Hello,

Our university group studies how small self-guided robots search a body of water together. We need a small underwater swimming robot to test this in our training pool. We expect to build five a year.

It works in fresh, chlorinated water down to 2 m, sealed to IP68 at that depth. It should reach 1.4 m/s, run flat out for 15 minutes, and turn, dive, climb and roll under way. It needn't hover. It has to measure its own heading, attitude and depth.

People swim beside it. Anyone in the water must be able to stop every drive with one pull of a finger, and the robot must then rise by itself. We also pull it back on a line that has to carry its full weight. It will run into the wall now and then: whatever hangs below the hull must stay on under a forward jolt of 250 N.

It carries our acoustic modem, a potted cylinder 28 mm in diameter, 36.5 mm tall and 45 g, with a soft flange 31.5 by 1.5 mm at its foot. The lead leaves from below. The modem's top 10 mm needs a clear view over the rest of the robot, all round.

Ready to swim, the robot may weigh 2.6 kg at most. It has to fit a case of 480 by 180 by 220 mm inside. It must charge from our 19 V supplies within five hours without being opened. For service, the electronics must come out with hand keys and without cutting a lead.

A small prototype shop will build it. They can't make moulds or dies, and one technician does all the assembly by hand.

Regards

**Design reasoning**

Four loads and one balance come out of the brief. At 2 m the water presses with 0.2 bar. At 1.4 m/s, a frontal area of about 12,500 mm² and an assumed drag coefficient of 0.4 give ½ · 1000 · 1.4² · 0.0125 · 0.4 = 4.9 N of drag. The wall knock is 250 N, and the line carries 2.3 kg · 9.81 = 23 N. The balance is that the robot must displace slightly more than it weighs. Every 100 ml of spare room inside costs 100 g of ballast.

**Swimming without hovering**

A vertical thruster would need a tunnel through the dry room, and nobody asks for hovering. I dive by pitching under way, with four flaps at the stern: two at the sides, one above and one below. Moved together, a pair gives pitch or yaw; opposed, it gives roll.

One propeller would be simpler than two, but its torque heels the hull. I estimate the centre of mass 5 mm below the centre of buoyancy, so the righting moment is at most 2.3 · 9.81 · 5 = 113 N mm. A single propeller that takes 40 N mm would hold the robot over at about 20°. Two of opposite hand cancel.

Each propeller is 30.2 mm in diameter with 25 mm pitch, in a duct of 32 mm bore that covers the blade tips. I expect 5 N from each at rest and 2.5 N at 1.4 m/s, for 0.020 N m at 8,500 rpm. The flooded motor bell takes about 0.004 N m more. The bought outrunner gives 9.5 mN m per ampere, so it needs 24 / 9.5 = 2.5 A of its rated 2.7; at the 3.2 A limit it has 0.030 N m. Both torques are estimates, so a margin of 7% proves little until the current is measured in water. It runs wet, direct on the propeller. A dry motor would need a rotating shaft seal or a magnetic coupling.

The same thought settles the flaps. Pushrods from dry servos need four sliding seals; waterproof servos need only potted leads. Each flap sits straight on its servo. The upper one is the worst case: 2,700 mm² at full deflection takes about 2.7 N, and at 45 mm from the axis that is 0.12 N m. The servo peaks at 0.3 N m but is rated at 0.1, so full rudder at full speed is for turns, not for long holding; the control software must limit it, which isn't shown yet.

I keep the lower flap shallow. Set down, the robot rests on the pod under its belly. A lower flap as tall as the upper would touch the ground once the stern dropped 5°; this one has more than 15°. The price is that the upper flap does most of the steering and rolls the robot in a turn, so the side flaps must oppose it. Their inner corners are cut back so that all four can reach ±30° together.

**A dry room that a sled can leave**

Only the middle is dry, from 70 to 285 mm behind the nose tip. Nose and tail flood. That lets the depth sensor in the hull's front wall feel the water, and it keeps the displaced volume down.

A round tube seals easily, but round my 112 mm wide sled it would be about 124 mm across. That is a section of 12,100 mm², against at most 9,600 for an ellipse 78 mm high with flat sides 140 mm apart. Over 215 mm the tube takes in half a litre more, and half a kilogram more ballast breaks the 2.6 kg limit. I take the ellipse.

At five a year without moulds, the hull is nylon powder printed in PA12. Milling it from a block fails on shape: the room inside is larger than its 115 by 51 mm mouth. The wall is 5 mm with three ribs. Taken as a flat strip, the longest bay of 73 mm sees 0.75 · 0.02 · 73² / 5² = 3.2 MPa, which is little beside the 45 MPa or so at which PA12 breaks. Sintered nylon is porous, so the seal faces are milled first and the whole hull is then impregnated with epoxy.

The opening is aft, because the narrow front can't pass the sled. A 6 mm bulkhead of milled acetal carries a 2 mm O-ring in a 1.5 mm groove, and sixteen M3 screws close the joint. If gas builds up inside, a relief valve opens at 0.5 bar. That puts about 320 N on the joint, or 20 N a screw.

The tail is one PA12 print with ducts, fin, motor pods and servo pockets. It is printed with the ducts upright so that their bores come out round. Flaps are printed flat and propellers standing on their hubs.

**Stopping, floating and charging**

A switch shaft through the hull would need a moving seal. Instead, a turned key with a magnet in its tip sits in a blind socket and holds a reed switch shut through 2.5 mm of wall. The reed holds the main transistor on. Pulling the key by its 26 mm finger loop cuts the motor controllers and the servo supply. An O-ring squeezed from 1.5 to 1.2 mm keeps the key in.

Printed volumes vary by more than the small lift I want, so trim has to be set from outside. Four stainless plates inside do the coarse work. The belly pod holds eleven steel discs, worth 13 g each in water, on a rod between two lock nuts. The stack can move 7 mm forward and 28 mm aft to level the robot.

Charging goes through a capped wet-mate socket in the starboard shoulder to a small charger board.

If the modem stood on the hull, it would see over the 64 mm high rudder by only 2 mm. I put it on four pillars, with its foot at 64.5 mm and its top at 101 mm above the axis. The line ties to one pillar; 23 N at 15.5 mm gives about 4 MPa at its foot.

**Leads, assembly and service**

The sled carries two boards above, charger, battery and ballast below, and the compass far forward of the motors. It is wired on the bench and slides in with nothing attached. The hull's own leads lie in clips on the ribs and end in one plug. Six potted penetrators take the motor and servo leads through the bulkhead, which stays on the tail. Their loops let the stern stand off while its three plugs are reached. A 7 mm lip on the bulkhead enters the hull before the faces meet and keeps the leads off the seal.

To open it, the technician sets the flaps straight, peels the joint tape, undoes sixteen screws, pulls four plugs and undoes two tray screws. No lead is cut.

**Against the brief**

- Case: met, at 420 by 158 by 181 mm over finger loop, modem and pod, in 480 by 180 by 220.
- Mass: met, 2.3 kg against 2.6.
- Speed of 1.4 m/s: not met on paper, and to be tested. Thrust and drag are equal, so there is no reserve, and the duct grilles asked for below will take some thrust.
- Fifteen minutes: to be tested; 2.2 Ah gives 23 minutes on paper at 5.7 A, which is the rated 2.7 A a motor and 0.3 A for the rest.
- Turn, dive, climb and roll: to be tested.
- Heading, attitude and depth: sensors fitted; compass calibration to be tested with the key in.
- IP68 at 2 m: strength is ample, with 3.2 MPa in the wall against some 45; sealing is to be tested under vacuum on every robot.
- Chlorinated water: not shown. The flooded motors have bearings and rotors of stainless 420, which pits in it. Before release, ceramic bearings and a rotor with more than its black paint must be tried, and the acetal and the seals soaked.
- Swimmers beside it: not met; a finger can reach the blades, from astern and through the intakes.
- One-pull stop: to be tested; I expect about 10 N.
- Rising by itself: to be tested. I estimate only some 20 g of lift, so each robot is trimmed in a tank.
- Line: met at the mount, with 4 MPa in the pillar, a tenth of what PA12 bears, and some 20 N on the worst mount screw; the line and its knot are to be tested.
- 250 N on the pod: its front pilot bears on 12 by 2 mm, about 10 MPa, and the worst screw pull is about 100 N. The pilot is good on paper, at under a quarter of PA12's strength; the insert's hold isn't shown, and the whole joint is to be tested.
- Modem's view: met; its top 10 mm starts 21 mm above the next highest piece.
- Charging: to be tested; 2.2 Ah at 0.67 A takes 3.3 hours plus the taper.
- Service with hand keys: met for the electronics on the sled; open for the servos, whose leads must be spliced.

There are two weak spots. The flaps have no outer bearing or stop, so a hard knock can strip a servo's gears, and a new servo means opening the stern and splicing its lead. That is the price of a drive without rods or sliding seals, and it stays open: before release the flaps need stops or horns that give way first, and I have to ask the group whether a servo's lead may be spliced in service. And the ducts are open astern, so a finger can still reach the blades. Before the robot is released for use among swimmers, both ducts need grilles that keep fingers off the blades, from astern and through the intakes, and propellers and motors must be worked out again with them. Four bars of 1.5 mm, 6 mm apart, would cover a fifth of each 32 mm outlet, while thrust has no reserve and the motors already take 2.5 A of their rated 2.7. The grille astern must also come off for the propeller, and the duct's 2 mm wall has no room for a screw insert. So bars, fixing, propellers and motors have to be worked out together. None of this is in the model yet: it has no grilles, and its propellers and motors are still those worked out without them.

design.py (build123d, millimetres) builds the pieces and their assembly, and ends with product, the parts list, where each made piece names the folder of its shop programs. Its other words: bodies: what moves as one, the first standing still; joins: how the copies of a body hold; joints: a tree, each at 0 in the pose drawn; cables: drawn only; order: each copy with the way it comes from, and how far; show: about six seconds of the product at work; in_place: wound, tied or threaded where it sits; yearly: how many are made in a year; spec: the ratings, loads, sizes and flows of such a product; drives: what moves each axis; balances: it walks, flies, swims or balances. Part 1 of 3:

FILE: design.py
"""Pool prototype: a wedge-shaped swimming robot with two ducted propellers and four flaps.

Hull coordinates: x runs aft from the tip of the nose, y to starboard, z up from the hull's axis.
"""
import math
from bisect import bisect

from build123d import *


# ---- Skin: elliptical sections (x, half width, half height), cut off by two flat sides
LENGTH = 420
SKIN = [(0, 0, 0), (1, 5, 4), (4, 10, 8), (12, 16.5, 13), (30, 24.5, 19), (70, 37, 27), (120, 51.5, 32.5),
        (180, 70, 37), (205, 80, 38), (235, 86.5, 39), (265, 87, 39), (290, 87, 37.7), (305, 87, 35),
        (322, 87, 29), (335, 87, 21.5), (347, 87, 15.3), (363, 87, 10), (395, 87, 4.7), (LENGTH, 87, 1.6)]
SIDE = 70                 # half the width over the flat sides
AXIS_HEIGHT = 79.6        # of the hull's axis, with the trim pod on the floor
FIT = 0.3                 # a side, between a printed face and what it holds
PUSH_FIT = 0.2            # where a screw, a nut or glue then holds the two
LEAD_IN = 0.5

# ---- Fasteners
M2_CLEAR, M2_HEAD_ROOM, M3_CLEAR, M3_HEAD_ROOM = 2.4, 4.4, 3.6, 6.4
M3_INSERT, M2_INSERT = (4, 6), (3, 4)       # hole diameter, length
INSERT_RELIEF = 1.5       # hole under an insert
TAPPING_PILOT, TAPPING_DEPTH = 1.7, 7       # for 2.2 screws

# ---- Nose
NOSE_END, NOSE_WALL = 70, 11
NOSE_SCREWS = [(s * 20.5, -13.5) for s in (-1, 1)]
NOSE_SCREW_SEAT = 60
FLOOD_X, FLOOD_D = 50, 7  # the recess in each cheek
AIR_HOLE_X, AIR_HOLE_D = 55, 2
SPIGOT_D, SPIGOT_H, FRONT_PORT_Y = 24, 3, 11

# ---- Hull
HULL_END, HULL_WALL, FRONT_WALL = 285, 5, 10
FLANGE_LENGTH, FLANGE_WIDTH = 12, 12.5
RIBS, RIB_WIDTH, RIB_HEIGHT = (155, 203, 245), 4, 3
WELL_Y, WELL_D = 54, 22                                 # the two wells in the shoulders
WELL_MOUTH_X, WELL_MOUTH = 150, (18, 10.8)              # middle and half axes of an oval that leaves each well's lip 0.9 thick
WELL_FLOOR, WELL_WALL = 170, 4.5
RAIL_X, RAIL_Y, RAIL_Z = (212, 264), 49, (-10, 10)
RAIL_UNDERSIDE, RAIL_BOSS = -1, 11
LUG_END, LUG_Z = 92, (-4, 10)                           # two lugs carry the tray's front end
FUNNEL = (6, 3)           # length and depth of the lead-ins of rails and lugs
RAMP_SIZE = (14, 56, 9)   # lifts a sagging sled over the sill of the opening
PROBE_X, PROBE_Z = 254.5, -32.5
LOOM_Z, LOOM_SLOT, LOOM_SLIT, CLIP_WALL = -24, 3.4, 1.6, 1.6    # clips on the ribs hold the hull's leads clear of the sled
FRONT_CLIP_Z = -21
BOSS_D, BOSS_FLOOR = 10, 3                              # behind each blind hole in the wall

# ---- Arming key: a turned peg with a magnet in its tip; in the reamed socket its O-ring is squeezed 20% and holds it against about 10 N
KEY_X, KEY_SOCKET_D, KEY_PROUD, KEY_END_R = 190, 7.5, 3.5, 1
KEY_D = KEY_SOCKET_D - PUSH_FIT
KEY_DEPTH, KEY_FLOOR, KEY_EYE_D = 7.5, 2.5, 1.5
KEY_RING, KEY_CORD, KEY_RING_DEPTH = 5, 1.5, 3
KEY_GROOVE_D, KEY_GROOVE_W = 5.1, 2
KEY_LOOP_D, KEY_LOOP_LEAN = 26, 35                      # a finger loop of clear line, which stands so many degrees off the side
MAGNET_D, MAGNET_H = 4, 2                               # a steady 3 microtesla at the compass, which its calibration takes out
REED_SIZE = (14, 3, 3)
REED_X = RIBS[1] - (RIB_WIDTH + REED_SIZE[0]) / 2       # against a rib, off the magnet's axis, where a reed would stay open
REED_Y = KEY_DEPTH + KEY_FLOOR - SIDE

# ---- Ports: M10 bulkhead fittings with a face seal, in tapped holes in the hull and with thin nuts in the bulkhead
PORT_D, PORT_PITCH, PORT_HOLE, PORT_STEM, PORT_BORE = 10, 1.5, 10.2, 13, 3
PORT_FLANGE_D, PORT_FLANGE_H, PORT_HEX, PORT_HEX_H, PORT_HEIGHT = 17, 2.5, 13, 5, 11
PORT_RING, PORT_CORD, PORT_GROOVE_W, PORT_GROOVE_DEPTH = 11, 1.5, 2, 1.15
NUT_AF, NUT_H = 16, 5
PORT_RELIEF = 1           # at the mouth of a tapped port; keeps the tap's burr off the seat
CHARGE_D, CHARGE_BORE, CHARGE_DEPTH = 11, 7, 10
CHARGE_CAP_BITE = 0.3     # the rubber plug is so much thicker than the socket's bore
CHARGE_CAP_LENGTH, CHARGE_TAB = 30, (4, 16, 20)         # the cap's pull tab stands clear of the well

# ---- Bulkhead and main seal
BULKHEAD_T = 6
TAIL_START = HULL_END + BULKHEAD_T
JOINT_CROWN, JOINT_RADIUS, JOINT_CORNER = 37.8, 169, 20     # the outline that seal and opening follow
SEAL_INSET, GROOVE_W, GROOVE_DEPTH = 9.5, 2.7, 1.5
SEAL_BORE, SEAL_CORD = 92, 2                # stretched 3% round the groove's inner flank, so that it stays there
# The lip enters the hull's opening before the faces meet: it keeps the leads off the seal, and a stray core stops the joint from shutting
LIP_INSET, LIP_WALL, LIP_H = FLANGE_WIDTH + FIT, 2, 7
SCREW_INSET, SCREW_PITCH, SCREWS_IN_ROW = 5, 17, 8
# These four hold the bulkhead on the tail, outside the seal, so that the stern comes off as one with its wet leads undisturbed
BULKHEAD_SCREWS, BULKHEAD_SCREW_SEAT = [(s * (SIDE - 4.5), z) for s in (-1, 1) for z in (-11, 11)], 2.3
DOWEL_D, DOWEL_LENGTH, DOWEL_OFFSET = 3, 16, 4          # one stands higher, so that the joint fits one way only
DOWELS = [(SCREW_INSET - SIDE, DOWEL_OFFSET), (SIDE - SCREW_INSET, 0)]
DOWEL_PROUD = (DOWEL_LENGTH - BULKHEAD_T) / 2
DOWEL_SEAT, DOWEL_SLOT = 2.97, 0.8          # reamed; once fitted, the dowels are shut in between two blind holes
DOWEL_CHAMFER, PORT_CHAMFER = 0.3, 0.2

# ---- Tail
TAIL_SCREW_SEAT = 299
RECESS_MOUTH = 4.8        # each screw's recess is open this wide from its seat on, so that the skin leaves no feather edge
STEP_X, CHEEK_Y, CHEEK_END, WEDGE_Y = 322, 52, 366, 38
SCORE_Z, SCORE_SIZE = 11.5, (0.8, 0.4)                  # the line along each flat side
DUCT_Y, DUCT_D, DUCT_BORE, DUCT_START, DUCT_LIP = 19, 36, 32, 394, 0.9
FIN_START, FIN_TOP, FIN_T = 354.5, 29.5, (5.4, 2.6)
POST_WIDTH = 7
INTAKE_START, INTAKE_WIDTH, INTAKE_FLOOR = 335, 23, 7.6
POD_D, POD_END, POD_SOCKET_D, POD_SOCKET_H = 21, 362, 16.6, 3.5     # motor pods; the bells end 11 ahead of the ducts
MOUNT_T, MOUNT_LUGS, MOUNT_LUG_W, MOUNT_SCREW_R = 3, 3, 6.5, 13.5   # motor mounts
BAY_END, BAY_INSET, BAY_HOLE_X, BAY_HOLE_D = 318, 17, 307, 4        # flooded bay for the wet leads' loops
CENTRE_PORT_Z, SIDE_PORT_Y = 11, 41
BULKHEAD_PORTS = [(-DUCT_Y, 0), (DUCT_Y, 0), (-SIDE_PORT_Y, 0), (SIDE_PORT_Y, 0), (0, CENTRE_PORT_Z), (0, -CENTRE_PORT_Z)]

# ---- Micro servo, 23 x 12 with holes 28 apart; origin on the output, at the top of the case
SERVO_X, SERVO_W, SERVO_H = (-6, 17), 12, 24
EAR_X, EAR_Z, EAR_HOLES = (-10.5, 21.5), (-4.5, -2.5), (-8.5, 19.5)
SERVO_SEAMS = (-7, -20)
SERVO_LEAD, LEAD_ROOM = (-2, 1.6), 7                    # the lead leaves through the bottom
SPLINE_D, SPLINE_TEETH, SPLINE_TOP = 4.8, 20, 4
HORN_D, HORN_LENGTH, HORN_TIP_D, HORN_Z = 7, 13, 4, (1, 3.2, 5.2)
RUDDER_X, RUDDER_Z = 331, 28.5              # upper and lower servo
PLANE_X, PLANE_Y = 342, 54                  # side servos
COVER_T, COVER_SCREWS = 4, [(-14, -12), (-14, 12)]

# ---- Flaps, in their servo's coordinates
FLAP_ROOT, FLAP_SCREW_SEAT, LOWER_SCREW_SEAT = 3, 12, 14
FLAP_TRAVEL, PLANE_POSE = 30, 16
RUDDER_CHORD = LENGTH - RUDDER_X
RUDDER_FOIL = [(-8.5, 0), (-7.5, 2.4), (-4, 4.4), (2, 5.2), (14, 5.1), (40, 3.9), (RUDDER_CHORD, 1.2)]
UPPER_EDGE = [(-9, 16), (17, 28.5), (41, 33.8), (63, 35.3), (RUDDER_CHORD + 1, 35)]
UPPER_TIP_SCALE = 0.6
LOWER_EDGE = [(20, 6.8), (40, 8.8), (60, 10), (73, 7)]  # a shallow blade under the fin
LOWER_ROOT = 2.4
PLANE_FOIL = [(-18.5, 0), (-17.5, 2.7), (-14, 4.8), (-8, 5.8), (2, 6.2), (32, 4.9), (75, 1.4)]
PLANE_INNER_EDGE = [(26.5, FLAP_ROOT), (40, -5), (58, -14.5)]
PLANE_CORNER = -3.5       # the inner corner is cut back to here, so that all four flaps reach their travel together

# ---- Flooded outrunner motor and propeller; origin on the mounting face
MOTOR_D, MOTOR_BASE, MOTOR_LENGTH, MOTOR_SHAFT, MOTOR_SHAFT_END = 22, 3.5, 18, 3, 46.5
MOTOR_PCD, MOTOR_PILOT_D, MOTOR_TUBE_D, MOTOR_TUBE_END, MOTOR_LEAD_Z = 12, 6.5, 7.6, 15, 6.5
BEARING_D, BEARING_W = 6, 2.5               # MR63
STATOR_D, STATOR_Z, STATOR_TEETH, MAGNETS = 17.4, (6, 13.5), 9, 12
SHAFT_FLAT = 1                              # from the axis
PROP_D, PROP_PITCH, PROP_BLADES, PROP_HUB = 30.2, 25, 3, 23
HUB_FAIRING = [(10, 1), (6.6, 6.5), (4, 15)]            # radius, height
BLADE_Z, BLADE_SECTIONS = 18.5, [(2.5, 7, 2.2), (7, 10.5, 1.7), (11, 13, 1.4), (15.5, 10, 1.2)]      # radius, chord, thickness

# ---- Electronics sled
TRAY_Z = (2, 5)
PRONG_X, PRONG_Y, TRAY_END, TAB_END, TAB_Y = (83, 94), (22, 30), 256, 267, (47, 56)
TRAY_OUTLINE = [(PRONG_X[1], PRONG_Y[0]), (PRONG_X[0], PRONG_Y[0]), (PRONG_X[0], PRONG_Y[1]), (PRONG_X[1], PRONG_Y[1]), (122, 36), (184, 36), (184, 47),
                (206, 47), (211, TAB_Y[1]), (TAB_END, TAB_Y[1]), (TAB_END, TAB_Y[0]), (TRAY_END, TAB_Y[0])]
# The hull socket's leads come up through the first three, and the charger's pass through the last two
TRAY_WINDOWS = [((144, 157), (-37, -28.5)), ((187, 202), (-43.5, -35)), ((188, 204), (-32.5, -24.5)), ((188, 194), (18, 27)), ((232.5, 238.5), (24.5, 31.5))]
TRAY_SCREWS = [(-53, -5.5), (53, -5.5)]
POST_D, POST_H, BOARD_Z, BOARD_T, BOARD_HOLE = 5.5, 6, 8, 1.6, 2.7
CONTROLLER_X, CONTROLLER_SIZE = 156, (64, 56)
POWER_X, POWER_SIZE = 220, (52, 48)
CHARGER_AT, CHARGER_SIZE = (213, 34, -1), (38, 25)      # it hangs under the tray, parts down
BOARD_HOLE_INSET, BOARD_CORNER = 3.5, 2
IMU_X, IMU_Z, IMU_SIZE, IMU_HOLES = 105, 6, (18, 24), [(0, -8.5), (0, 8.5)]
ESC_AT, ESC_SIZE = (240, 38.5), (24, 13, 5)
REGULATOR_AT, REGULATOR_SIZE = (196, 37), (20, 16, 7)
BATTERY_X, BATTERY_SIZE = 194, (105, 34, 24)
STRAPS, STRAP_W, STRAP_T = (165, 222), 12, 1
BALLAST_X, BALLAST_SIZE, BALLAST_CORNER, BALLAST_TOP, BALLAST_LAYERS = 116, (44, 54, 4), 5, -2, 4     # levels the robot in water
BALLAST_HOLES, BALLAST_HOLE_D, BALLAST_SINK_D, BALLAST_HEAD_D = (-17, 17), 4, 7, 6.72      # countersunk for ISO 10642 M3
DESICCANT_AT, DESICCANT_SIZE = (164, 28), (36, 15, 6)
SOCKET_TOP = BOARD_Z + BOARD_T + 6.5
# Sockets: (x, y) from the middle of their board
CONTROLLER_SOCKETS = {"left flap": (27.5, -14.25), "upper flap": (27.5, -4.75), "lower flap": (27.5, 4.75), "right flap": (27.5, 14.25),
                      "supply": (19, -11), "modem": (11, -20.5), "right esc": (11, -9), "left esc": (3.5, -19),
                      "sense": (-5, -9), "imu": (-12, -20.5), "pressure": (-12, -8.5)}
POWER_SOCKETS = {"battery": (26, -8), "left esc": (-7, -29.5), "right esc": (-7, 29.5), "stop": (-22, -11.5), "sense": (-22, -1),
                 "regulator": (-21.5, 10.5), "charge": (10, -19.5)}
CHARGER_SOCKETS = {"supply": (-15, 0), "pack": (15, 0), "thermistor": (0, -9)}

# ---- Plugs on the sled's aft edge, within a finger's reach of the opening
HULL_PLUG, SERVO_PLUG = (-34, -7, 22), (19, 14.5, 19)   # y, z and width: latching plugs of 14 and 12 poles, 3 mm pitch
SOCKET_H, SOCKET_Z, PLUG_NOSE, PLUG_GRIP = 7, (-10, 7), 6, 8
PANEL_T, PANEL_RIM, BARB = 2, 2, 0.7
MOTOR_PLUG_SIZE, MOTOR_PLUG_NOSE, MOTOR_PLUG_BITE = (4.6, 11, 12), (3, 9, 4), 0.06

# ---- Acoustic modem and its clamp
MODEM_X, MODEM_D, MODEM_HEAD_D, MODEM_SHOULDER, MODEM_TOP = 264, 28, 21.5, 89, 101
MODEM_FLANGE_D, MODEM_FLANGE_H, CLAMP_BITE = 31.5, 1.5, 0.3     # the clamp squeezes the soft flange
SADDLE_SIZE, SADDLE_TOP, SADDLE_FLOOR = (42, 54), 44.5, 2.5
SADDLE_SCREWS, SADDLE_INSERT_Z = [(sx * 9, sy * 23) for sx in (-1, 1) for sy in (-1, 1)], 37       # into blind inserts
TAPE_ROOM = 1.5           # the joint's tape is threaded under the saddle
PILLAR_PITCH, PILLAR_D, SEAT_Z, CLAMP_T = 29, 9.5, (61, 64.5), 3.5

# ---- Ties and tape
TIE_W, TIE_T, TIE_HEAD, SNUG = 3.6, 1.2, (6, 6, 4.5), 0.03
FRONT_TIE_X, MIDDLE_TIE_X, REAR_TIE_X, TIE_SAG = 166, 229, 266, 2
BAND_X, TAPE_T = (281, 295), 0.3
FRONT_TAPE_X, REAR_TAPE_X, TAPE_SPAN = (107, 160), (171, 225), 0.7
FRONT_HEAD_Y = -6         # of the front tie's upper head
STAY_W, STAY_T, STAY_Z, STAY_HEAD_X, STAY_HEAD = 2.5, 1, (39, 45), 192, (5, 4, 4.5)     # keeps the front tie from slipping down the taper
LEAD_D = 2.5              # the modem's lead

# ---- Trim pod; origin on its axis, under the front tie
TRIM_AT, TRIM_TILT = (165, 0, -59.5), 2.8
TRIM_D, TRIM_X, TRIM_NECK_D, TRIM_NECK = 32, (-19, 85), 16, (-44, -25)
# Its cradle: a deck, four corner posts and a sole that lies on the hull; two hull ties run under the sole
DECK_X, DECK_W, DECK_TOP, SOLE_Z, SOLE_END = (-11, 60.5), 29.6, 17, 21.2, 67
TRIM_POST, WINDOW_R = (5, 4.5), 1.5
EYES, EYE_Z, EYE_D, EYE_DEPTH = (-2, 54.5), 13, 5, 3    # vents in the deck's sides
# Two screws go up through columns into blind inserts, each in a pilot: the front one takes the knocks, the rear one stands in a slot and keeps the pod in line
TRIM_COLUMNS, TRIM_COLUMN_D, TRIM_PILOT_D, TRIM_PILOT_TOP, TRIM_SCREW_SEAT = (11, 48), 9, 12, 25.5, 14.6
TRIM_PILOT_SLOT = 1
# The pod floods. The number of weights sets the buoyancy, 13 g each, and their place on the rod the pitch
WEIGHT_D, WEIGHT_T, WEIGHT_HOLE, WEIGHTS, WEIGHT_X = 25, 4, 4.5, 11, -4
ROD_D, ROD_LENGTH, ROD_X, TRIM_BORE_X = 4, 100, -21, -16
TRIM_HOLES, TRIM_HOLE_D = (-13, 70), 2.5
CAP_T, CAP_SPIGOT, CAP_SCREW_X, CAP_SCREW_SEAT = 3, 9, 77.5, 14.2

ON = (Align.CENTER, Align.CENTER, Align.MIN)
UNDER = (Align.CENTER, Align.CENTER, Align.MAX)
AFT, FORE, UP, DOWN, PORT, STARBOARD = (1, 0, 0), (-1, 0, 0), (0, 0, 1), (0, 0, -1), (0, -1, 0), (0, 1, 0)


def facing(way, x, y, z):
    """A place whose z points along way."""
    return Plane((x, y, z), x_dir=UP if way in (AFT, FORE) else AFT, z_dir=way).location


def skin(x):
    """Half width and half height at x, on curves through SKIN that never overshoot it."""
    k = min(max(bisect([row[0] for row in SKIN], x) - 1, 0), len(SKIN) - 2)
    step = SKIN[k + 1][0] - SKIN[k][0]
    t, sizes = (x - SKIN[k][0]) / step, []
    for i in (1, 2):
        rates = [(b[i] - a[i]) / (b[0] - a[0]) for a, b in zip(SKIN, SKIN[1:])]
        slopes = [rates[0], *(2 * p * q / (p + q) if p * q > 0 else 0 for p, q in zip(rates, rates[1:])), rates[-1]]
        sizes.append((1 + 2 * t) * (1 - t) ** 2 * SKIN[k][i] + t * (1 - t) ** 2 * step * slopes[k]
                     + t * t * (3 - 2 * t) * SKIN[k + 1][i] + t * t * (t - 1) * step * slopes[k + 1])
    return sizes


def skin_z(x, y, grow=0):
    wide, high = skin(x)
    return (high + grow) * math.sqrt(1 - (y / (wide + grow)) ** 2)


def spread(start, end, count):
    return [start + (end - start) * k / (count - 1) for k in range(count)]


def envelope(stations, wall=0):
    """The skin between the first and the last station, or the room that a wall leaves inside it."""
    with BuildPart() as body:
        for x in stations:
            with BuildSketch(Plane.YZ.offset(x)):
                Ellipse(*(size - wall * math.hypot(1, after - size) for size, after in zip(skin(x), skin(x + 1))))
        loft()
    return body.part


def hull_skin():
    return envelope(spread(NOSE_END, HULL_END, 22))


def block(xs, ys, zs, mode=Mode.ADD):
    with Locations((min(xs), min(ys), min(zs))):
        Box(*(max(v) - min(v) for v in (xs, ys, zs)), align=Align.MIN, mode=mode)


def holes(places, d, depth, lead_in=0):
    """Flat-bottomed holes that go into the face at each place."""
    with Locations(*places):
        Cylinder(d / 2, depth, align=UNDER, mode=Mode.SUBTRACT)
        if lead_in:
            Cone(d / 2, d / 2 + lead_in, lead_in, align=UNDER, mode=Mode.SUBTRACT)


def insert_holes(places, insert=M3_INSERT):
    holes(places, insert[0], insert[1] + INSERT_RELIEF, 0.3)


def dowel_holes(way, x):
    """A hole and a slot, so that the span between them needn't be exact."""
    places = [facing(way, x, y, z) for y, z in DOWELS]
    holes(places, DOWEL_D + FIT, DOWEL_PROUD + 0.4, 0.3)
    with BuildSketch(places[1]) as slot:
        SlotCenterToCenter(DOWEL_SLOT, DOWEL_D + FIT, rotation=90)
    extrude(slot.sketch, amount=-DOWEL_PROUD - 0.4, mode=Mode.SUBTRACT)


def joint_outline(inset):
    """The line that lies so far inside the skin at the joint, in arcs and straights."""
    radius, side = JOINT_RADIUS - inset, SIDE - inset
    corner = JOINT_CROWN - JOINT_RADIUS + math.sqrt(radius ** 2 - side ** 2)
    with BuildSketch() as outline:
        with BuildLine():
            for s in (-1, 1):
                ThreePointArc((-side, s * corner), (0, s * (JOINT_CROWN - inset)), (side, s * corner))
                Line((s * side, -corner), (s * side, corner))
        make_face()
        fillet(outline.vertices(), JOINT_CORNER - inset)
    return outline.sketch


JOINT_SCREWS = [(y, s * round(skin_z(HULL_END, y, -SCREW_INSET), 1)) for s in (1, -1)
                for y in (SCREW_PITCH * (k - (SCREWS_IN_ROW - 1) / 2) for k in range(SCREWS_IN_ROW))]
HULL_PORTS = [facing(FORE, x, s * y, 0) for x, y in ((WELL_FLOOR, WELL_Y), (NOSE_END - SPIGOT_H, FRONT_PORT_Y)) for s in (-1, 1)]
AFT_PORTS = [facing(AFT, TAIL_START, y, z) for y, z in BULKHEAD_PORTS]
HULL_INSERTS = [facing(AFT, HULL_END, y, z) for y, z in JOINT_SCREWS] + [facing(AFT, RAIL_X[1], y, z) for y, z in TRAY_SCREWS]
SADDLE_INSERTS = [Pos(MODEM_X + x, y, SADDLE_INSERT_Z) for x, y in SADDLE_SCREWS]
BULKHEAD_INSERTS = [facing(FORE, TAIL_START, y, z) for y, z in BULKHEAD_SCREWS]
KEY = facing(PORT, KEY_X, -SIDE, 0)
TRIM_POD = Pos(TRIM_AT) * Rot(0, TRIM_TILT, 0)
TRIM_INSERTS = [TRIM_POD * facing(DOWN, x, 0, TRIM_PILOT_TOP) for x in TRIM_COLUMNS]
LOOM = {name: HULL_PLUG[0] + 3.5 * (2 - k) for k, name in enumerate(("leak", "charge", "pressure", "modem", "reed"))}     # y of each lead at the hull plug
CLIPS = [(RIBS[0], LOOM["pressure"], LOOM["pressure"], FRONT_CLIP_Z), *[(x, LOOM["reed"], LOOM["charge"], LOOM_Z) for x in RIBS[1:]]]
HULL_SOCKET, SERVO_SOCKET = (facing(AFT, TRAY_END, y, z) for y, z, _ in (HULL_PLUG, SERVO_PLUG))
NOSE_INSERTS = [facing(FORE, NOSE_END, y, z) for y, z in NOSE_SCREWS]
SERVOS = [facing(PORT, PLANE_X, -PLANE_Y, 0), facing(STARBOARD, PLANE_X, PLANE_Y, 0), facing(UP, RUDDER_X, 0, RUDDER_Z), facing(DOWN, RUDDER_X, 0, -RUDDER_Z)]
FLAPS = [place * Rot(0, 0, angle) for place, angle in zip(SERVOS, (PLANE_POSE, -PLANE_POSE, 0, 0))]
COVER_INSERTS = [place * Pos(x, y, CHEEK_Y - PLANE_Y) for place in SERVOS[:2] for x, y in COVER_SCREWS]
MOTORS = [facing(AFT, POD_END + MOUNT_T, s * DUCT_Y, 0) for s in (-1, 1)]
MOTOR_MOUNTS = [motor * Rot(0, 0, angle) for motor, angle in zip(MOTORS, (180, 0))]     # one lug inboard
LUG_HOLES = [Rot(0, 0, 360 * k / MOUNT_LUGS) * Pos(0, MOUNT_SCREW_R, 0) for k in range(MOUNT_LUGS)]
MOUNT_SCREWS = [mount * hole for mount in MOTOR_MOUNTS for hole in LUG_HOLES]
POD_INSERTS = [place * Pos(0, 0, -MOUNT_T) for place in MOUNT_SCREWS]
MOTOR_HOLES = [Rot(0, 0, angle) * Pos(MOTOR_PCD / 2, 0, 0) for angle in (45, 135, 225, 315)]
PILLARS = [(sx * PILLAR_PITCH / 2, sy * PILLAR_PITCH / 2) for sx in (-1, 1) for sy in (-1, 1)]
BALLAST_POSTS = [(BALLAST_X, y) for y in BALLAST_HOLES]


def board_holes(size):
    return [(sx * (size[0] / 2 - BOARD_HOLE_INSET), sy * (size[1] / 2 - BOARD_HOLE_INSET)) for sx in (-1, 1) for sy in (-1, 1)]


CHARGER = facing(DOWN, *CHARGER_AT)
UPPER_POSTS = [Pos(at + x, y, z) for at, z, spots in ((CONTROLLER_X, BOARD_Z, board_holes(CONTROLLER_SIZE)), (POWER_X, BOARD_Z, board_holes(POWER_SIZE)),
                                                      (IMU_X, IMU_Z, IMU_HOLES)) for x, y in spots]
BOARD_POSTS = UPPER_POSTS + [CHARGER * Pos(x, y, 0) for x, y in board_holes(CHARGER_SIZE)]


# ======== Nose, hull and bulkhead

def make_nose():
    with BuildPart() as room:       # floods, so that the pressure sensor feels the water
        add(envelope(spread(26, NOSE_END - SPIGOT_H - PORT_HEIGHT, 6), NOSE_WALL))
        with Locations(*NOSE_INSERTS):
            Cylinder(M3_HEAD_ROOM / 2 + 2.5, NOSE_END, align=ON, mode=Mode.SUBTRACT)
    with BuildPart() as nose:
        add(envelope([NOSE_END * t * t for t in spread(0.06, 1, 20)]))
        add(room.part, mode=Mode.SUBTRACT)
        with BuildSketch(Plane.YZ.offset(NOSE_END)):
            SlotCenterToCenter(2 * FRONT_PORT_Y, SPIGOT_D + 2 * FIT)
        extrude(amount=-SPIGOT_H - PORT_HEIGHT - 1, mode=Mode.SUBTRACT)
        chamfer(nose.faces().sort_by(Axis.X)[-1].inner_wires()[0].edges(), LEAD_IN)
        holes([facing(DOWN, AIR_HOLE_X, 0, 0)], AIR_HOLE_D, SIDE)       # lets the air out
        holes([facing(AFT, NOSE_END, y, z) for y, z in NOSE_SCREWS], M3_CLEAR, NOSE_END - NOSE_SCREW_SEAT)
        holes([facing(AFT, NOSE_SCREW_SEAT, y, z) for y, z in NOSE_SCREWS], M3_HEAD_ROOM, NOSE_SCREW_SEAT)
        for y, z in NOSE_SCREWS:    # the nose floods through the two recesses
            holes([Plane((FLOOD_X, 1.5 * y, 1.5 * z), z_dir=(0, y, z)).location], FLOOD_D, math.hypot(y, z))
    return nose.part


def make_hull():
    inside = SIDE - HULL_WALL
    room_x = (NOSE_END + FRONT_WALL, HULL_END - FLANGE_LENGTH)
    with BuildPart() as ramp:
        long, wide, high = RAMP_SIZE
        block((room_x[1] - long, room_x[1]), (-wide / 2, wide / 2), (-SIDE, -2 * high))
        extrude(Plane.YZ.offset(room_x[1]) * joint_outline(FLANGE_WIDTH), amount=long + high, dir=(-long, 0, -high), mode=Mode.SUBTRACT)
    with BuildPart() as room:       # the dry room
        add(envelope(spread(*room_x, 18), HULL_WALL))
        block((0, LENGTH), (-inside, inside), (-SIDE, SIDE), Mode.INTERSECT)
        for x in RIBS:
            with BuildSketch(Plane.YZ.offset(x)):
                Rectangle(3 * SIDE, 2 * SIDE)
                Ellipse(*(size - HULL_WALL - RIB_HEIGHT for size in skin(x)), mode=Mode.SUBTRACT)
                with Locations((-SIDE, 0), (SIDE, 0)):
                    Rectangle(2 * (HULL_WALL + RIB_HEIGHT), 2 * SIDE)
            extrude(amount=RIB_WIDTH / 2, both=True, mode=Mode.SUBTRACT)
        with Locations(*[facing(FORE, WELL_FLOOR + PORT_STEM, s * WELL_Y, 0) for s in (-1, 1)]):
            Cylinder(WELL_D / 2 + WELL_WALL, WELL_FLOOR, align=ON, mode=Mode.SUBTRACT)
        for s in (-1, 1):
            block(RAIL_X, (s * (RAIL_Y + 2), s * SIDE), (RAIL_UNDERSIDE, RAIL_Z[1]), Mode.SUBTRACT)
            block((RAIL_X[1] - RAIL_BOSS, RAIL_X[1]), (s * RAIL_Y, s * SIDE), RAIL_Z, Mode.SUBTRACT)
            block((NOSE_END, LUG_END), (s * PRONG_Y[0], s * SIDE), LUG_Z, Mode.SUBTRACT)
        block((RIBS[-1], HULL_END), (-6, 6), (-SIDE, PROBE_Z), Mode.SUBTRACT)
        add(ramp.part, mode=Mode.SUBTRACT)
        block((WELL_FLOOR, RIBS[1]), (-SIDE, REED_Y), (-KEY_SOCKET_D, KEY_SOCKET_D), Mode.SUBTRACT)
        for x, y0, y1, z in CLIPS:
            rim = LOOM_SLOT / 2 + CLIP_WALL
            block((x - RIB_WIDTH / 2, x + RIB_WIDTH / 2), (y0 - rim, y1 + rim), (-SIDE, z + rim), Mode.SUBTRACT)
        boss_height = M3_INSERT[1] + INSERT_RELIEF + BOSS_FLOOR
        with Locations(*SADDLE_INSERTS):
            Cylinder(BOSS_D / 2, boss_height, align=UNDER, mode=Mode.SUBTRACT)
        with Locations(*TRIM_INSERTS):      # sloped, so that a sagging sled rides over them
            Cone(BOSS_D / 2, BOSS_D / 2 + boss_height, boss_height, align=UNDER, mode=Mode.SUBTRACT)
    with BuildPart() as hull:
        add(hull_skin())
        block((0, LENGTH), (-SIDE, SIDE), (-SIDE, SIDE), Mode.INTERSECT)
        with BuildSketch(Plane.YZ.offset(NOSE_END)):
            SlotCenterToCenter(2 * FRONT_PORT_Y, SPIGOT_D)
        extrude(amount=-SPIGOT_H)
        chamfer(hull.faces().sort_by(Axis.X)[0].edges(), LEAD_IN)
        add(room.part, mode=Mode.SUBTRACT)
        # opening, with its lead-in
        extrude(Plane.YZ.offset(HULL_END) * joint_outline(FLANGE_WIDTH), amount=-FLANGE_LENGTH - 1, mode=Mode.SUBTRACT)
        chamfer(hull.faces().sort_by(Axis.X)[-1].inner_wires()[0].edges(), LEAD_IN)
        # slots for the tray
        z0, z1 = TRAY_Z[0] - FIT, TRAY_Z[1] + FIT
        for x0, x1, y in ((RAIL_X[0] - 1, RAIL_X[1], TAB_Y[1]), (PRONG_X[0] - 2 * FIT, LUG_END, PRONG_Y[1])):
            with BuildSketch(Plane.XZ):
                Polygon((x0, z0), (x1 - FUNNEL[0], z0), (x1, z0 - FUNNEL[1]), (x1, z1 + FUNNEL[1]), (x1 - FUNNEL[0], z1), (x0, z1), align=None)
            extrude(amount=y + FIT, both=True, mode=Mode.SUBTRACT)
        # cable clips: the cores go in through the slit one by one
        for x, y0, y1, z in CLIPS:
            with BuildSketch(Plane.YZ.offset(x)), Locations(((y0 + y1) / 2, z)):
                RectangleRounded(y1 - y0 + LOOM_SLOT, LOOM_SLOT, 1)
                Rectangle(LOOM_SLIT, LOOM_SLOT + CLIP_WALL, align=(Align.CENTER, Align.MIN))
            extrude(amount=RIB_WIDTH / 2, both=True, mode=Mode.SUBTRACT)
        # wells and tapped ports
        with Locations(*HULL_PORTS[:2]):
            Cylinder(WELL_D / 2, WELL_FLOOR, align=ON, mode=Mode.SUBTRACT)
        with BuildSketch(*[facing((0, s, 0), WELL_MOUTH_X, s * WELL_Y, 0) for s in (-1, 1)]):
            Ellipse(*WELL_MOUTH)
        extrude(amount=SIDE - WELL_Y, mode=Mode.SUBTRACT)
        holes(HULL_PORTS, PORT_D - PORT_PITCH, PORT_STEM)       # sintered at the core size, then tapped
        holes(HULL_PORTS, PORT_D, PORT_RELIEF)
        with Locations(*SADDLE_INSERTS):
            Cylinder(M3_HEAD_ROOM / 2, HULL_WALL, align=ON, mode=Mode.SUBTRACT)
        # a round seat and a slot for the trim pod's pilots, so that the span between them needn't be exact
        with Locations(TRIM_INSERTS[0]):
            Cylinder(TRIM_PILOT_D / 2 + PUSH_FIT, HULL_WALL, align=ON, mode=Mode.SUBTRACT)
        with BuildSketch(TRIM_INSERTS[1]):
            SlotCenterToCenter(TRIM_PILOT_SLOT, TRIM_PILOT_D + 2 * PUSH_FIT)
        extrude(amount=HULL_WALL, mode=Mode.SUBTRACT)
        insert_holes(HULL_INSERTS + NOSE_INSERTS + SADDLE_INSERTS + TRIM_INSERTS)
        dowel_holes(AFT, HULL_END)
        # the arming key's socket, and the groove that vents it past the ring
        holes([KEY], KEY_SOCKET_D, KEY_DEPTH, LEAD_IN)
        holes([KEY * Pos(KEY_SOCKET_D / 2 + 0.2, 0, 0)], 1, KEY_DEPTH)
    return hull.part


def bulkhead_outline():
    """Three tangent arcs above and below follow the skin."""
    knee = 0.6 * SIDE
    with BuildSketch() as outline:
        with BuildLine():
            crown = ThreePointArc(*[(y, round(skin_z(TAIL_START, y), 1)) for y in (-knee, 0, knee)])
            corner = (SIDE, round(skin_z(TAIL_START, SIDE), 1))
            shoulder = TangentArc(crown @ 1, corner, tangent=crown % 1)
            Line(corner, (SIDE, -corner[1]))
            Line((-SIDE, corner[1]), (-SIDE, -corner[1]))
            mirror([crown, shoulder, mirror(shoulder, Plane.YZ)], Plane.XZ)
        make_face()
    return outline.sketch


def make_bulkhead():
    """The dry face, with the seal's groove and the lip, lies at z = 0."""
    with BuildPart() as plate:
        extrude(bulkhead_outline(), amount=BULKHEAD_T, dir=UP)
        with BuildSketch():
            add(joint_outline(SEAL_INSET - GROOVE_W / 2))
            add(joint_outline(SEAL_INSET + GROOVE_W / 2), mode=Mode.SUBTRACT)
        extrude(amount=GROOVE_DEPTH, mode=Mode.SUBTRACT)
        with BuildSketch():
            add(joint_outline(LIP_INSET))
            add(joint_outline(LIP_INSET + LIP_WALL), mode=Mode.SUBTRACT)
        extrude(amount=LIP_H, dir=DOWN)
        chamfer(plate.faces().sort_by(Axis.Z)[0].edges(), LEAD_IN)
        wet_face = lambda spots: [(u, v, BULKHEAD_T) for u, v in spots]
        holes(wet_face(JOINT_SCREWS), M3_CLEAR, BULKHEAD_T)
        holes(wet_face(BULKHEAD_SCREWS), M2_CLEAR, BULKHEAD_T)
        holes([facing(DOWN, u, v, 0) for u, v in BULKHEAD_SCREWS], M2_HEAD_ROOM, BULKHEAD_SCREW_SEAT)
        holes(wet_face(DOWELS), DOWEL_SEAT, BULKHEAD_T, DOWEL_CHAMFER)
        holes(wet_face(BULKHEAD_PORTS), PORT_HOLE, BULKHEAD_T, PORT_CHAMFER)
    return plate.part


def make_main_seal():
    path = joint_outline(SEAL_INSET + (GROOVE_W - SEAL_CORD) / 2).wire()
    with BuildPart() as ring:
        with BuildSketch(Plane(path @ 0, z_dir=path % 0)):
            Circle(SEAL_CORD / 2)
        sweep(path=path)
    return ring.part


def port_body(head):
    """An M10 bulkhead fitting; z = 0 is the face that seals."""
    with BuildPart() as port:
        Cylinder(PORT_FLANGE_D / 2, PORT_FLANGE_H, align=ON)
        with BuildSketch(Plane.XY.offset(PORT_FLANGE_H)):
            RegularPolygon(PORT_HEX / 2, 6, major_radius=False)
        extrude(amount=PORT_HEX_H)
        Cylinder(head / 2, PORT_HEIGHT, align=ON)
        with BuildSketch():
            Circle((PORT_RING + PORT_CORD + PORT_GROOVE_W) / 2)
            Circle((PORT_RING + PORT_CORD - PORT_GROOVE_W) / 2, mode=Mode.SUBTRACT)
        extrude(amount=PORT_GROOVE_DEPTH, mode=Mode.SUBTRACT)
        Cylinder(PORT_D / 2, PORT_STEM, align=UNDER)
        chamfer(port.edges().sort_by(Axis.Z)[0], 0.8)
    return port.part


def make_penetrator():
    with BuildPart() as port:
        add(port_body(10))
        holes([(0, 0, PORT_HEIGHT)], PORT_BORE, PORT_HEIGHT + PORT_STEM)
    return port.part


def make_vent_plug():
    with BuildPart() as port:
        add(port_body(12))
        with Locations((0, 0, PORT_HEIGHT)):
            Box(12, 1.5, 1.5, align=UNDER, mode=Mode.SUBTRACT)
    return port.part


def make_charge_socket():
    with BuildPart() as port:
        add(port_body(CHARGE_D))
        holes([(0, 0, PORT_HEIGHT)], CHARGE_BORE, CHARGE_DEPTH, LEAD_IN)
    return port.part


def make_charge_cap():
    """A rubber blanking plug that is pushed in and pulled out, without turning."""
    with BuildPart() as cap:
        Cylinder((CHARGE_BORE + CHARGE_CAP_BITE) / 2, CHARGE_DEPTH - 1, align=UNDER)
        chamfer(cap.edges().sort_by(Axis.Z)[0], LEAD_IN)
        Cylinder(CHARGE_D / 2, CHARGE_CAP_LENGTH, align=ON)
        chamfer(cap.edges().sort_by(Axis.Z)[-1], 2)
        with BuildSketch(Plane.YZ), Locations((0, CHARGE_CAP_LENGTH + CHARGE_TAB[2] / 2 - 3)):
            RectangleRounded(*CHARGE_TAB[1:], 5)
        extrude(amount=CHARGE_TAB[0] / 2, both=True)
    return cap.part


def make_arming_key():
    """z = 0 lies in the hull's side."""
    with BuildPart() as key:
        with Locations((0, 0, -KEY_DEPTH)):
            Cylinder(KEY_D / 2, KEY_DEPTH + KEY_PROUD, align=ON)
        fillet(key.edges().sort_by(Axis.Z)[-1], KEY_END_R)
        chamfer(key.edges().sort_by(Axis.Z)[0], LEAD_IN)
        with BuildSketch(Plane.XY.offset(-KEY_RING_DEPTH)):
            Circle(KEY_D)
            Circle(KEY_GROOVE_D / 2, mode=Mode.SUBTRACT)
        extrude(amount=KEY_GROOVE_W / 2, both=True, mode=Mode.SUBTRACT)
        holes([facing(DOWN, 0, 0, -KEY_DEPTH)], MAGNET_D + PUSH_FIT, MAGNET_H + PUSH_FIT)
        holes([facing(STARBOARD, 0, KEY_D / 2, KEY_EYE_D)], KEY_EYE_D, KEY_D)       # for the finger loop
    return key.part


def make_pressure_sensor():
    with BuildPart() as port:
        add(port_body(8))
        holes([(0, 0, PORT_HEIGHT)], 3, 2)
    return port.part


# ======== Tail and flaps

def make_tail():
    with BuildPart() as duct:
        Cylinder(DUCT_D / 2, LENGTH - DUCT_START, align=ON)
        fillet(duct.edges().sort_by(Axis.Z)[0], DUCT_LIP)
    with BuildPart() as throat:         # the room round the motor, which draws in over a round lip to the duct's bore
        with BuildSketch(Plane.XZ):
            with BuildLine():
                bore, mouth = DUCT_BORE / 2, DUCT_BORE / 2 + DUCT_LIP
                lip = RadiusArc((mouth, 0), (bore, DUCT_LIP), DUCT_LIP)
                Polyline(lip @ 1, (bore, LENGTH), (0, LENGTH), (0, POD_END - DUCT_START), (mouth, POD_END - DUCT_START), lip @ 0)
            make_face()
        revolve(axis=Axis.Z)
    ducts = [facing(AFT, DUCT_START, s * DUCT_Y, 0) for s in (-1, 1)]
    pods = [facing(FORE, POD_END, s * DUCT_Y, 0) for s in (-1, 1)]
    with BuildPart() as waterways:      # an intake above and below each motor pod leads to its duct
        with BuildSketch():
            with Locations(*[(CHEEK_END, s * DUCT_Y) for s in (-1, 1)]):
                Ellipse(CHEEK_END - INTAKE_START, INTAKE_WIDTH / 2)
        extrude(amount=FIN_TOP, both=True)
        block((0, LENGTH), (-SIDE, SIDE), (-INTAKE_FLOOR, INTAKE_FLOOR), Mode.SUBTRACT)
        block((CHEEK_END + 1, LENGTH), (-SIDE, SIDE), (-SIDE, SIDE), Mode.SUBTRACT)
        with Locations(*ducts):
            add(throat.part)
    with BuildPart() as tail:
        add(envelope(spread(TAIL_START, LENGTH - 2, 20)))
        with BuildSketch():
            plan = [(TAIL_START - 1, SIDE), (STEP_X, SIDE), (STEP_X, CHEEK_Y), (CHEEK_END, CHEEK_Y), (DUCT_START + 1, WEDGE_Y), (LENGTH, WEDGE_Y)]
            Polygon(*[(x, -y) for x, y in plan], *plan[::-1], align=None)
        extrude(amount=SIDE, both=True, mode=Mode.INTERSECT)
        for s in (-1, 1):
            block((BAND_X[1], STEP_X), (s * (SIDE - SCORE_SIZE[1]), s * SIDE), (SCORE_Z - SCORE_SIZE[0] / 2, SCORE_Z + SCORE_SIZE[0] / 2), Mode.SUBTRACT)
        with Locations(*ducts):
            add(duct.part)
        with BuildSketch():
            Polygon((FIN_START, -FIN_T[0] / 2), (LENGTH, -FIN_T[1] / 2), (LENGTH, FIN_T[1] / 2), (FIN_START, FIN_T[0] / 2), align=None)
        extrude(amount=FIN_TOP, both=True)
        post_top = RUDDER_Z + EAR_Z[0]
        block((RUDDER_X + SERVO_X[1], FIN_START), (-POST_WIDTH / 2, POST_WIDTH / 2), (-post_top, post_top))
        add(waterways.part, mode=Mode.SUBTRACT)
        # motor pods, with a rib for each screw
        with Locations(*pods):
            Cylinder(POD_D / 2, POD_END - STEP_X, align=ON)
        with Locations(*POD_INSERTS):
            Cylinder(MOUNT_LUG_W / 2, POD_END - STEP_X, align=UNDER)
            with Locations((0, -MOUNT_LUG_W / 2, 0)):
                Box(MOUNT_LUG_W - 1, MOUNT_LUG_W, POD_END - STEP_X, align=UNDER)
        holes([facing(AFT, POD_END, s * DUCT_Y, 0) for s in (-1, 1)], POD_SOCKET_D, POD_SOCKET_H, 0.3)
        with BuildSketch(Plane.YZ.offset(TAIL_START)):
            with Locations(*[(s * DUCT_Y, MOTOR_LEAD_Z / 2) for s in (-1, 1)]):
                SlotCenterToCenter(MOTOR_LEAD_Z, PORT_BORE + 1, rotation=90)
        extrude(amount=POD_END - TAIL_START, mode=Mode.SUBTRACT)
        # servo pockets, cable bay and cable ways
        for servo in SERVOS:
            with Locations(servo):
                block((SERVO_X[0] - FIT, SERVO_X[1] + FIT), (-SERVO_W / 2 - FIT, SERVO_W / 2 + FIT), (-SERVO_H - FIT, 5), Mode.SUBTRACT)
                block((EAR_X[0] - FIT, EAR_X[1] + FIT), (-SERVO_W / 2 - FIT, SERVO_W / 2 + FIT), (EAR_Z[0], 5), Mode.SUBTRACT)
                block((-35, 1), (-4, 4), (-SERVO_H - LEAD_ROOM, -14), Mode.SUBTRACT)
        holes([servo * Pos(x, 0, EAR_Z[0]) for servo in SERVOS for x in EAR_HOLES], TAPPING_PILOT, TAPPING_DEPTH)
        extrude(Plane.YZ.offset(TAIL_START) * joint_outline(BAY_INSET), amount=BAY_END - TAIL_START, dir=AFT, mode=Mode.SUBTRACT)
        with Locations((BAY_HOLE_X, 0, 0)):       # the bay floods from below and vents above
            Cylinder(BAY_HOLE_D / 2, 2 * SIDE, mode=Mode.SUBTRACT)
        insert_holes(COVER_INSERTS + BULKHEAD_INSERTS + POD_INSERTS, M2_INSERT)
        # the screws of the joint
        holes([facing(FORE, TAIL_START, y, z) for y, z in JOINT_SCREWS], M3_CLEAR, TAIL_SCREW_SEAT - TAIL_START)
        holes([facing(FORE, TAIL_SCREW_SEAT, y, z) for y, z in JOINT_SCREWS], M3_HEAD_ROOM, INTAKE_START - TAIL_SCREW_SEAT)
        wide, high = skin(TAIL_SCREW_SEAT)
        with Locations(*[Plane((TAIL_SCREW_SEAT, y, z), x_dir=(0, y / wide ** 2, z / high ** 2), z_dir=AFT) for y, z in JOINT_SCREWS]):
            block((0, M3_HEAD_ROOM), (-RECESS_MOUTH / 2, RECESS_MOUTH / 2), (0, STEP_X - TAIL_SCREW_SEAT), Mode.SUBTRACT)      # square to the skin
        dowel_holes(FORE, TAIL_START)
    return tail.part


def make_servo_cover():
    """Follows the tail's profile; lies in the side servo's coordinates."""
    edge = [(x - PLANE_X, skin_z(x, PLANE_Y + 1)) for x in spread(STEP_X + FIT, CHEEK_END, 7)]
    with BuildPart() as cover:
        with BuildSketch(Plane.XY.offset(CHEEK_Y - PLANE_Y)) as outline:
            with BuildLine():
                mirror(Spline(edge), Plane.XZ)
                for x, y in (edge[0], edge[-1]):
                    Line((x, y), (x, -y))
            make_face()
            fillet(outline.vertices(), 1.2)
        extrude(amount=COVER_T, dir=UP)
        block((EAR_X[0] - FIT, EAR_X[1] + FIT), (-SERVO_W / 2 - FIT, SERVO_W / 2 + FIT), (-COVER_T, FIT), Mode.SUBTRACT)
        face = CHEEK_Y + COVER_T - PLANE_Y
        holes([(0, 0, face)], HORN_D + 1.5, COVER_T)
        holes([(x, y, face) for x, y in COVER_SCREWS], M2_CLEAR, COVER_T)
        holes([(x, y, face) for x, y in COVER_SCREWS], M2_HEAD_ROOM, COVER_T / 2)
    return cover.part


def foil(points, thickness=1):
    """A symmetric section with a round nose and a blunt trailing edge."""
    points = [(x, y * thickness) for x, y in points]
    with BuildSketch() as section:
        with BuildLine():
            curve = Spline([(x, -y) for x, y in points[:0:-1]] + points)
            Line(curve @ 0, curve @ 1)
        make_face()
    return section.sketch


def horn_outline(play=0):
    with BuildSketch() as outline:
        Circle(HORN_D / 2 + play)
        with Locations((HORN_LENGTH / 2, 0)):
            SlotCenterToCenter(HORN_LENGTH, HORN_TIP_D + 2 * play)
    return outline.sketch


def horn_seat(screw_seat):
    """The pocket that the horn drives, and the hole for its screw."""
    extrude(Plane.XY.offset(HORN_Z[2]) * horn_outline(PUSH_FIT), amount=HORN_Z[2], dir=DOWN, mode=Mode.SUBTRACT)
    holes([(0, 0, screw_seat)], M2_CLEAR, screw_seat - FLAP_ROOT)
    holes([facing(DOWN, 0, 0, screw_seat)], M2_HEAD_ROOM, 20)

def make_upper_flap():
    with BuildPart() as flap:
        loft([Plane.XY.offset(FLAP_ROOT) * foil(RUDDER_FOIL), Plane.XY.offset(UPPER_EDGE[-1][1] + 2) * foil(RUDDER_FOIL, UPPER_TIP_SCALE)], ruled=True)
        with BuildSketch(Plane.XZ):
            with BuildLine():
                Spline(UPPER_EDGE)
                Polyline(UPPER_EDGE[0], (UPPER_EDGE[0][0], 0), (UPPER_EDGE[-1][0], 0), UPPER_EDGE[-1])
            make_face()
        extrude(amount=10, both=True, mode=Mode.INTERSECT)
        horn_seat(FLAP_SCREW_SEAT)
    return flap.part


def make_lower_flap():
    """A shallow blade that sweeps under the fin"""
    nose, end = RUDDER_FOIL[0][0] - 1, LOWER_EDGE[-1][0]
    with BuildPart() as flap:
        extrude(foil(RUDDER_FOIL), amount=20, both=True)
        with BuildSketch(Plane.XZ):
            with BuildLine():
                Spline(LOWER_EDGE)
                Polyline(LOWER_EDGE[0], (nose, LOWER_EDGE[0][1]), (nose, LOWER_ROOT), (end, LOWER_ROOT), LOWER_EDGE[-1])
            make_face()
        extrude(amount=10, both=True, mode=Mode.INTERSECT)
        with Locations((0, 0, HORN_Z[2])):
            Cylinder(M2_HEAD_ROOM / 2, LOWER_SCREW_SEAT - HORN_Z[2], align=ON)
        horn_seat(LOWER_SCREW_SEAT)
    return flap.part


def make_side_flap():
    nose, end, outside = PLANE_FOIL[0][0] - 1, PLANE_FOIL[-1][0] + 1, SIDE - PLANE_Y
    with BuildPart() as flap:
        extrude(foil(PLANE_FOIL), amount=20, both=True)
        with BuildSketch(Plane.XZ):
            with BuildLine():
                Spline(PLANE_INNER_EDGE)
                Polyline(PLANE_INNER_EDGE[0], (nose, FLAP_ROOT), (nose, outside), (end, outside), (end, PLANE_CORNER), PLANE_INNER_EDGE[-1])
            make_face()
        extrude(amount=10, both=True, mode=Mode.INTERSECT)
        horn_seat(FLAP_SCREW_SEAT)
    return flap.part


def spline_outline():
    with BuildSketch() as teeth:
        Polygon(*[Vector(SPLINE_D / 2 - 0.25 * (k % 2), 0).rotate(Axis.Z, 180 * k / SPLINE_TEETH) for k in range(2 * SPLINE_TEETH)], align=None)
    return teeth.sketch


def make_servo_case():
    with BuildPart() as case:
        block(SERVO_X, (-SERVO_W / 2, SERVO_W / 2), (-SERVO_H, 0))
        block(EAR_X, (-SERVO_W / 2, SERVO_W / 2), EAR_Z)
        fillet(case.edges().filter_by(Axis.Z).filter_by(lambda edge: edge.center().X in EAR_X), 1.5)
        chamfer(case.faces().sort_by(Axis.Z)[0].edges() + case.faces().sort_by(Axis.Z)[-1].edges(), 0.6)
        with BuildSketch(*[Plane.XY.offset(z) for z in SERVO_SEAMS]), Locations((sum(SERVO_X) / 2, 0)):
            Rectangle(2 * SERVO_H, 2 * SERVO_W)
            Rectangle(SERVO_X[1] - SERVO_X[0] - 0.6, SERVO_W - 0.6, mode=Mode.SUBTRACT)
        extrude(amount=0.4, mode=Mode.SUBTRACT)
        holes([(x, 0, EAR_Z[1]) for x in EAR_HOLES], M2_CLEAR, EAR_Z[1] - EAR_Z[0])
        holes([(0, 0, 0)], SPLINE_D + 0.3, 6)
    return case.part


def make_servo_output():
    with BuildPart() as shaft:
        extrude(spline_outline(), amount=SPLINE_TOP)
        Cylinder(SPLINE_D / 2 + 0.1, 5.9, align=UNDER)
        holes([(0, 0, SPLINE_TOP)], 2, 6)
    return shaft.part


def make_servo_horn():
    with BuildPart() as horn:
        extrude(Plane.XY.offset(HORN_Z[1]) * horn_outline(), amount=HORN_Z[2] - HORN_Z[1])
        with Locations((0, 0, HORN_Z[0])):
            Cylinder(HORN_D / 2, HORN_Z[1] - HORN_Z[0], align=ON)
        extrude(spline_outline(), amount=SPLINE_TOP, mode=Mode.SUBTRACT)
        holes([(0, 0, HORN_Z[2])], M2_CLEAR, HORN_Z[2])
    return horn.part


# ======== Thrusters

BEARING_Z = (0.5, MOTOR_TUBE_END - BEARING_W)


def make_motor_mount():
    """A flange whose spigot centres it in the pod; its three lugs take their screws through the duct. Lies in the motor's coordinates."""
    length = MOUNT_T + POD_SOCKET_H - LEAD_IN
    with BuildPart() as mount:
        with PolarLocations(0, MOUNT_LUGS):
            block((-MOUNT_LUG_W / 2, MOUNT_LUG_W / 2), (0, DUCT_BORE / 2), (-MOUNT_T, 0))
        Cylinder(DUCT_BORE / 2 - PUSH_FIT, MOUNT_T, align=UNDER, mode=Mode.INTERSECT)
        Cylinder(POD_D / 2, MOUNT_T, align=UNDER)
        Cylinder(POD_SOCKET_D / 2 - PUSH_FIT, length, align=UNDER)
        chamfer(mount.edges().sort_by(Axis.Z)[0], 0.3)
        holes([(0, 0, 0)], MOTOR_PILOT_D + PUSH_FIT, MOUNT_T)
        holes(MOTOR_HOLES + LUG_HOLES, M2_CLEAR, MOUNT_T)
        with BuildSketch(Plane.XY.offset(-MOUNT_T)):        # room for the motor's screws leaves four prongs of the spigot
            with PolarLocations(0, 2, start_angle=45, angular_range=180):
                Rectangle(POD_D, M2_HEAD_ROOM)
            Circle(MOTOR_PCD / 2 - 1)
        extrude(amount=-length, mode=Mode.SUBTRACT)
        with BuildSketch(), Locations(*[(s * MOTOR_LEAD_Z, 0) for s in (-1, 1)]):      # the lead passes on either hand
            Circle((PORT_BORE + FIT) / 2)
        extrude(amount=-length, mode=Mode.SUBTRACT)
    return mount.part


def make_motor_base():
    with BuildPart() as base:
        Cylinder(MOTOR_D / 2, MOTOR_BASE, align=ON)
        Cylinder(MOTOR_TUBE_D / 2, MOTOR_TUBE_END, align=ON)
        Cylinder(MOTOR_PILOT_D / 2, 1.5, align=UNDER)
        holes([(0, 0, MOTOR_TUBE_END)], BEARING_D - 0.8, MOTOR_LENGTH)
        holes([(0, 0, MOTOR_TUBE_END), facing(DOWN, 0, 0, BEARING_Z[0])], BEARING_D, BEARING_W)
        holes([(0, 0, BEARING_Z[0])], BEARING_D, 3)
        holes([hole * Pos(0, 0, MOTOR_BASE) for hole in MOTOR_HOLES], 2, MOTOR_BASE)
        holes([(MOTOR_LEAD_Z, 0, MOTOR_BASE)], PORT_BORE + 0.2, MOTOR_BASE)
    return base.part


def make_motor_stator():
    """Nine wound teeth, potted in epoxy."""
    with BuildPart() as stator:
        with BuildSketch(Plane.XY.offset(STATOR_Z[0])):
            Circle(STATOR_D / 2)
            with PolarLocations(STATOR_D / 2, STATOR_TEETH, start_angle=180 / STATOR_TEETH):
                Rectangle(7, 0.8, mode=Mode.SUBTRACT)
            Circle(MOTOR_TUBE_D / 2, mode=Mode.SUBTRACT)
        extrude(amount=STATOR_Z[1] - STATOR_Z[0])
        with Locations((0, 0, sum(STATOR_Z) / 2)), PolarLocations(6.4, STATOR_TEETH):
            Box(2.8, 2.6, STATOR_Z[1] - STATOR_Z[0] + 2.4)
    return stator.part


def make_motor_bearing():
    with BuildPart() as bearing:
        Cylinder(BEARING_D / 2, BEARING_W, align=ON)
        holes([(0, 0, BEARING_W)], MOTOR_SHAFT + 0.04, BEARING_W)
    return bearing.part


def make_motor_rotor():
    """Bell with twelve magnets, shaft with a flat, and the collar ahead of the front bearing."""
    skirt, roof = MOTOR_BASE + 0.7, MOTOR_LENGTH - 2
    with BuildPart() as rotor:
        with Locations((0, 0, skirt)):
            Cylinder(MOTOR_D / 2, MOTOR_LENGTH - skirt, align=ON)
            Cylinder(MOTOR_D / 2 - 0.9, roof - skirt, align=ON, mode=Mode.SUBTRACT)
        chamfer(rotor.edges().sort_by(Axis.Z)[-1], 1)
        with Locations((0, 0, sum(STATOR_Z) / 2)), PolarLocations(STATOR_D / 2 + 1.05, MAGNETS):
            Box(1.4, 3.8, STATOR_Z[1] - STATOR_Z[0] + 1)
        with Locations((0, 0, -1)):
            Cylinder(MOTOR_SHAFT / 2, MOTOR_SHAFT_END + 1, align=ON)
        with Locations((0, 0, BEARING_Z[0] - 0.05), (0, 0, roof)):
            Cylinder(MOTOR_SHAFT / 2 + 0.7, roof - MOTOR_TUBE_END - 0.05, align=UNDER)
        block((SHAFT_FLAT, MOTOR_SHAFT), (-2, 2), (MOTOR_LENGTH + 1, MOTOR_SHAFT_END), Mode.SUBTRACT)
    return rotor.part


def propeller(hand):
    """Three helical blades on a hub that fairs the motor's bell."""
    with BuildPart() as blade:
        for radius, chord, thick in BLADE_SECTIONS:
            with BuildSketch(Plane.YZ.offset(radius)):
                with Locations((0, BLADE_Z)):
                    SlotOverall(chord, thick, rotation=hand * math.degrees(math.atan(PROP_PITCH / (2 * math.pi * radius))))
        loft()
        Cylinder(PROP_D / 2, PROP_HUB, align=ON, mode=Mode.INTERSECT)
    with BuildPart() as prop:
        with BuildSketch(Plane.XZ):
            with BuildLine():
                fairing = ThreePointArc(*HUB_FAIRING)
                Polyline(fairing @ 1, (HUB_FAIRING[-1][0], PROP_HUB), (0, PROP_HUB), (0, 0), (HUB_FAIRING[0][0], 0), fairing @ 0)
            make_face()
        revolve(axis=Axis.Z)
        with PolarLocations(0, PROP_BLADES, start_angle=30):
            add(blade.part)
        with BuildSketch():
            Circle((MOTOR_SHAFT + PUSH_FIT) / 2)
            with Locations((SHAFT_FLAT + PUSH_FIT / 2, 0)):
                Rectangle(2, 4, align=(Align.MIN, Align.CENTER), mode=Mode.SUBTRACT)
        extrude(amount=PROP_HUB, mode=Mode.SUBTRACT)
        holes([facing(DOWN, 0, 0, 0)], MOTOR_SHAFT + PUSH_FIT, 1.5, 0.3)
    return prop.part


def make_left_propeller():
    return propeller(-1)


def make_right_propeller():
    return propeller(1)
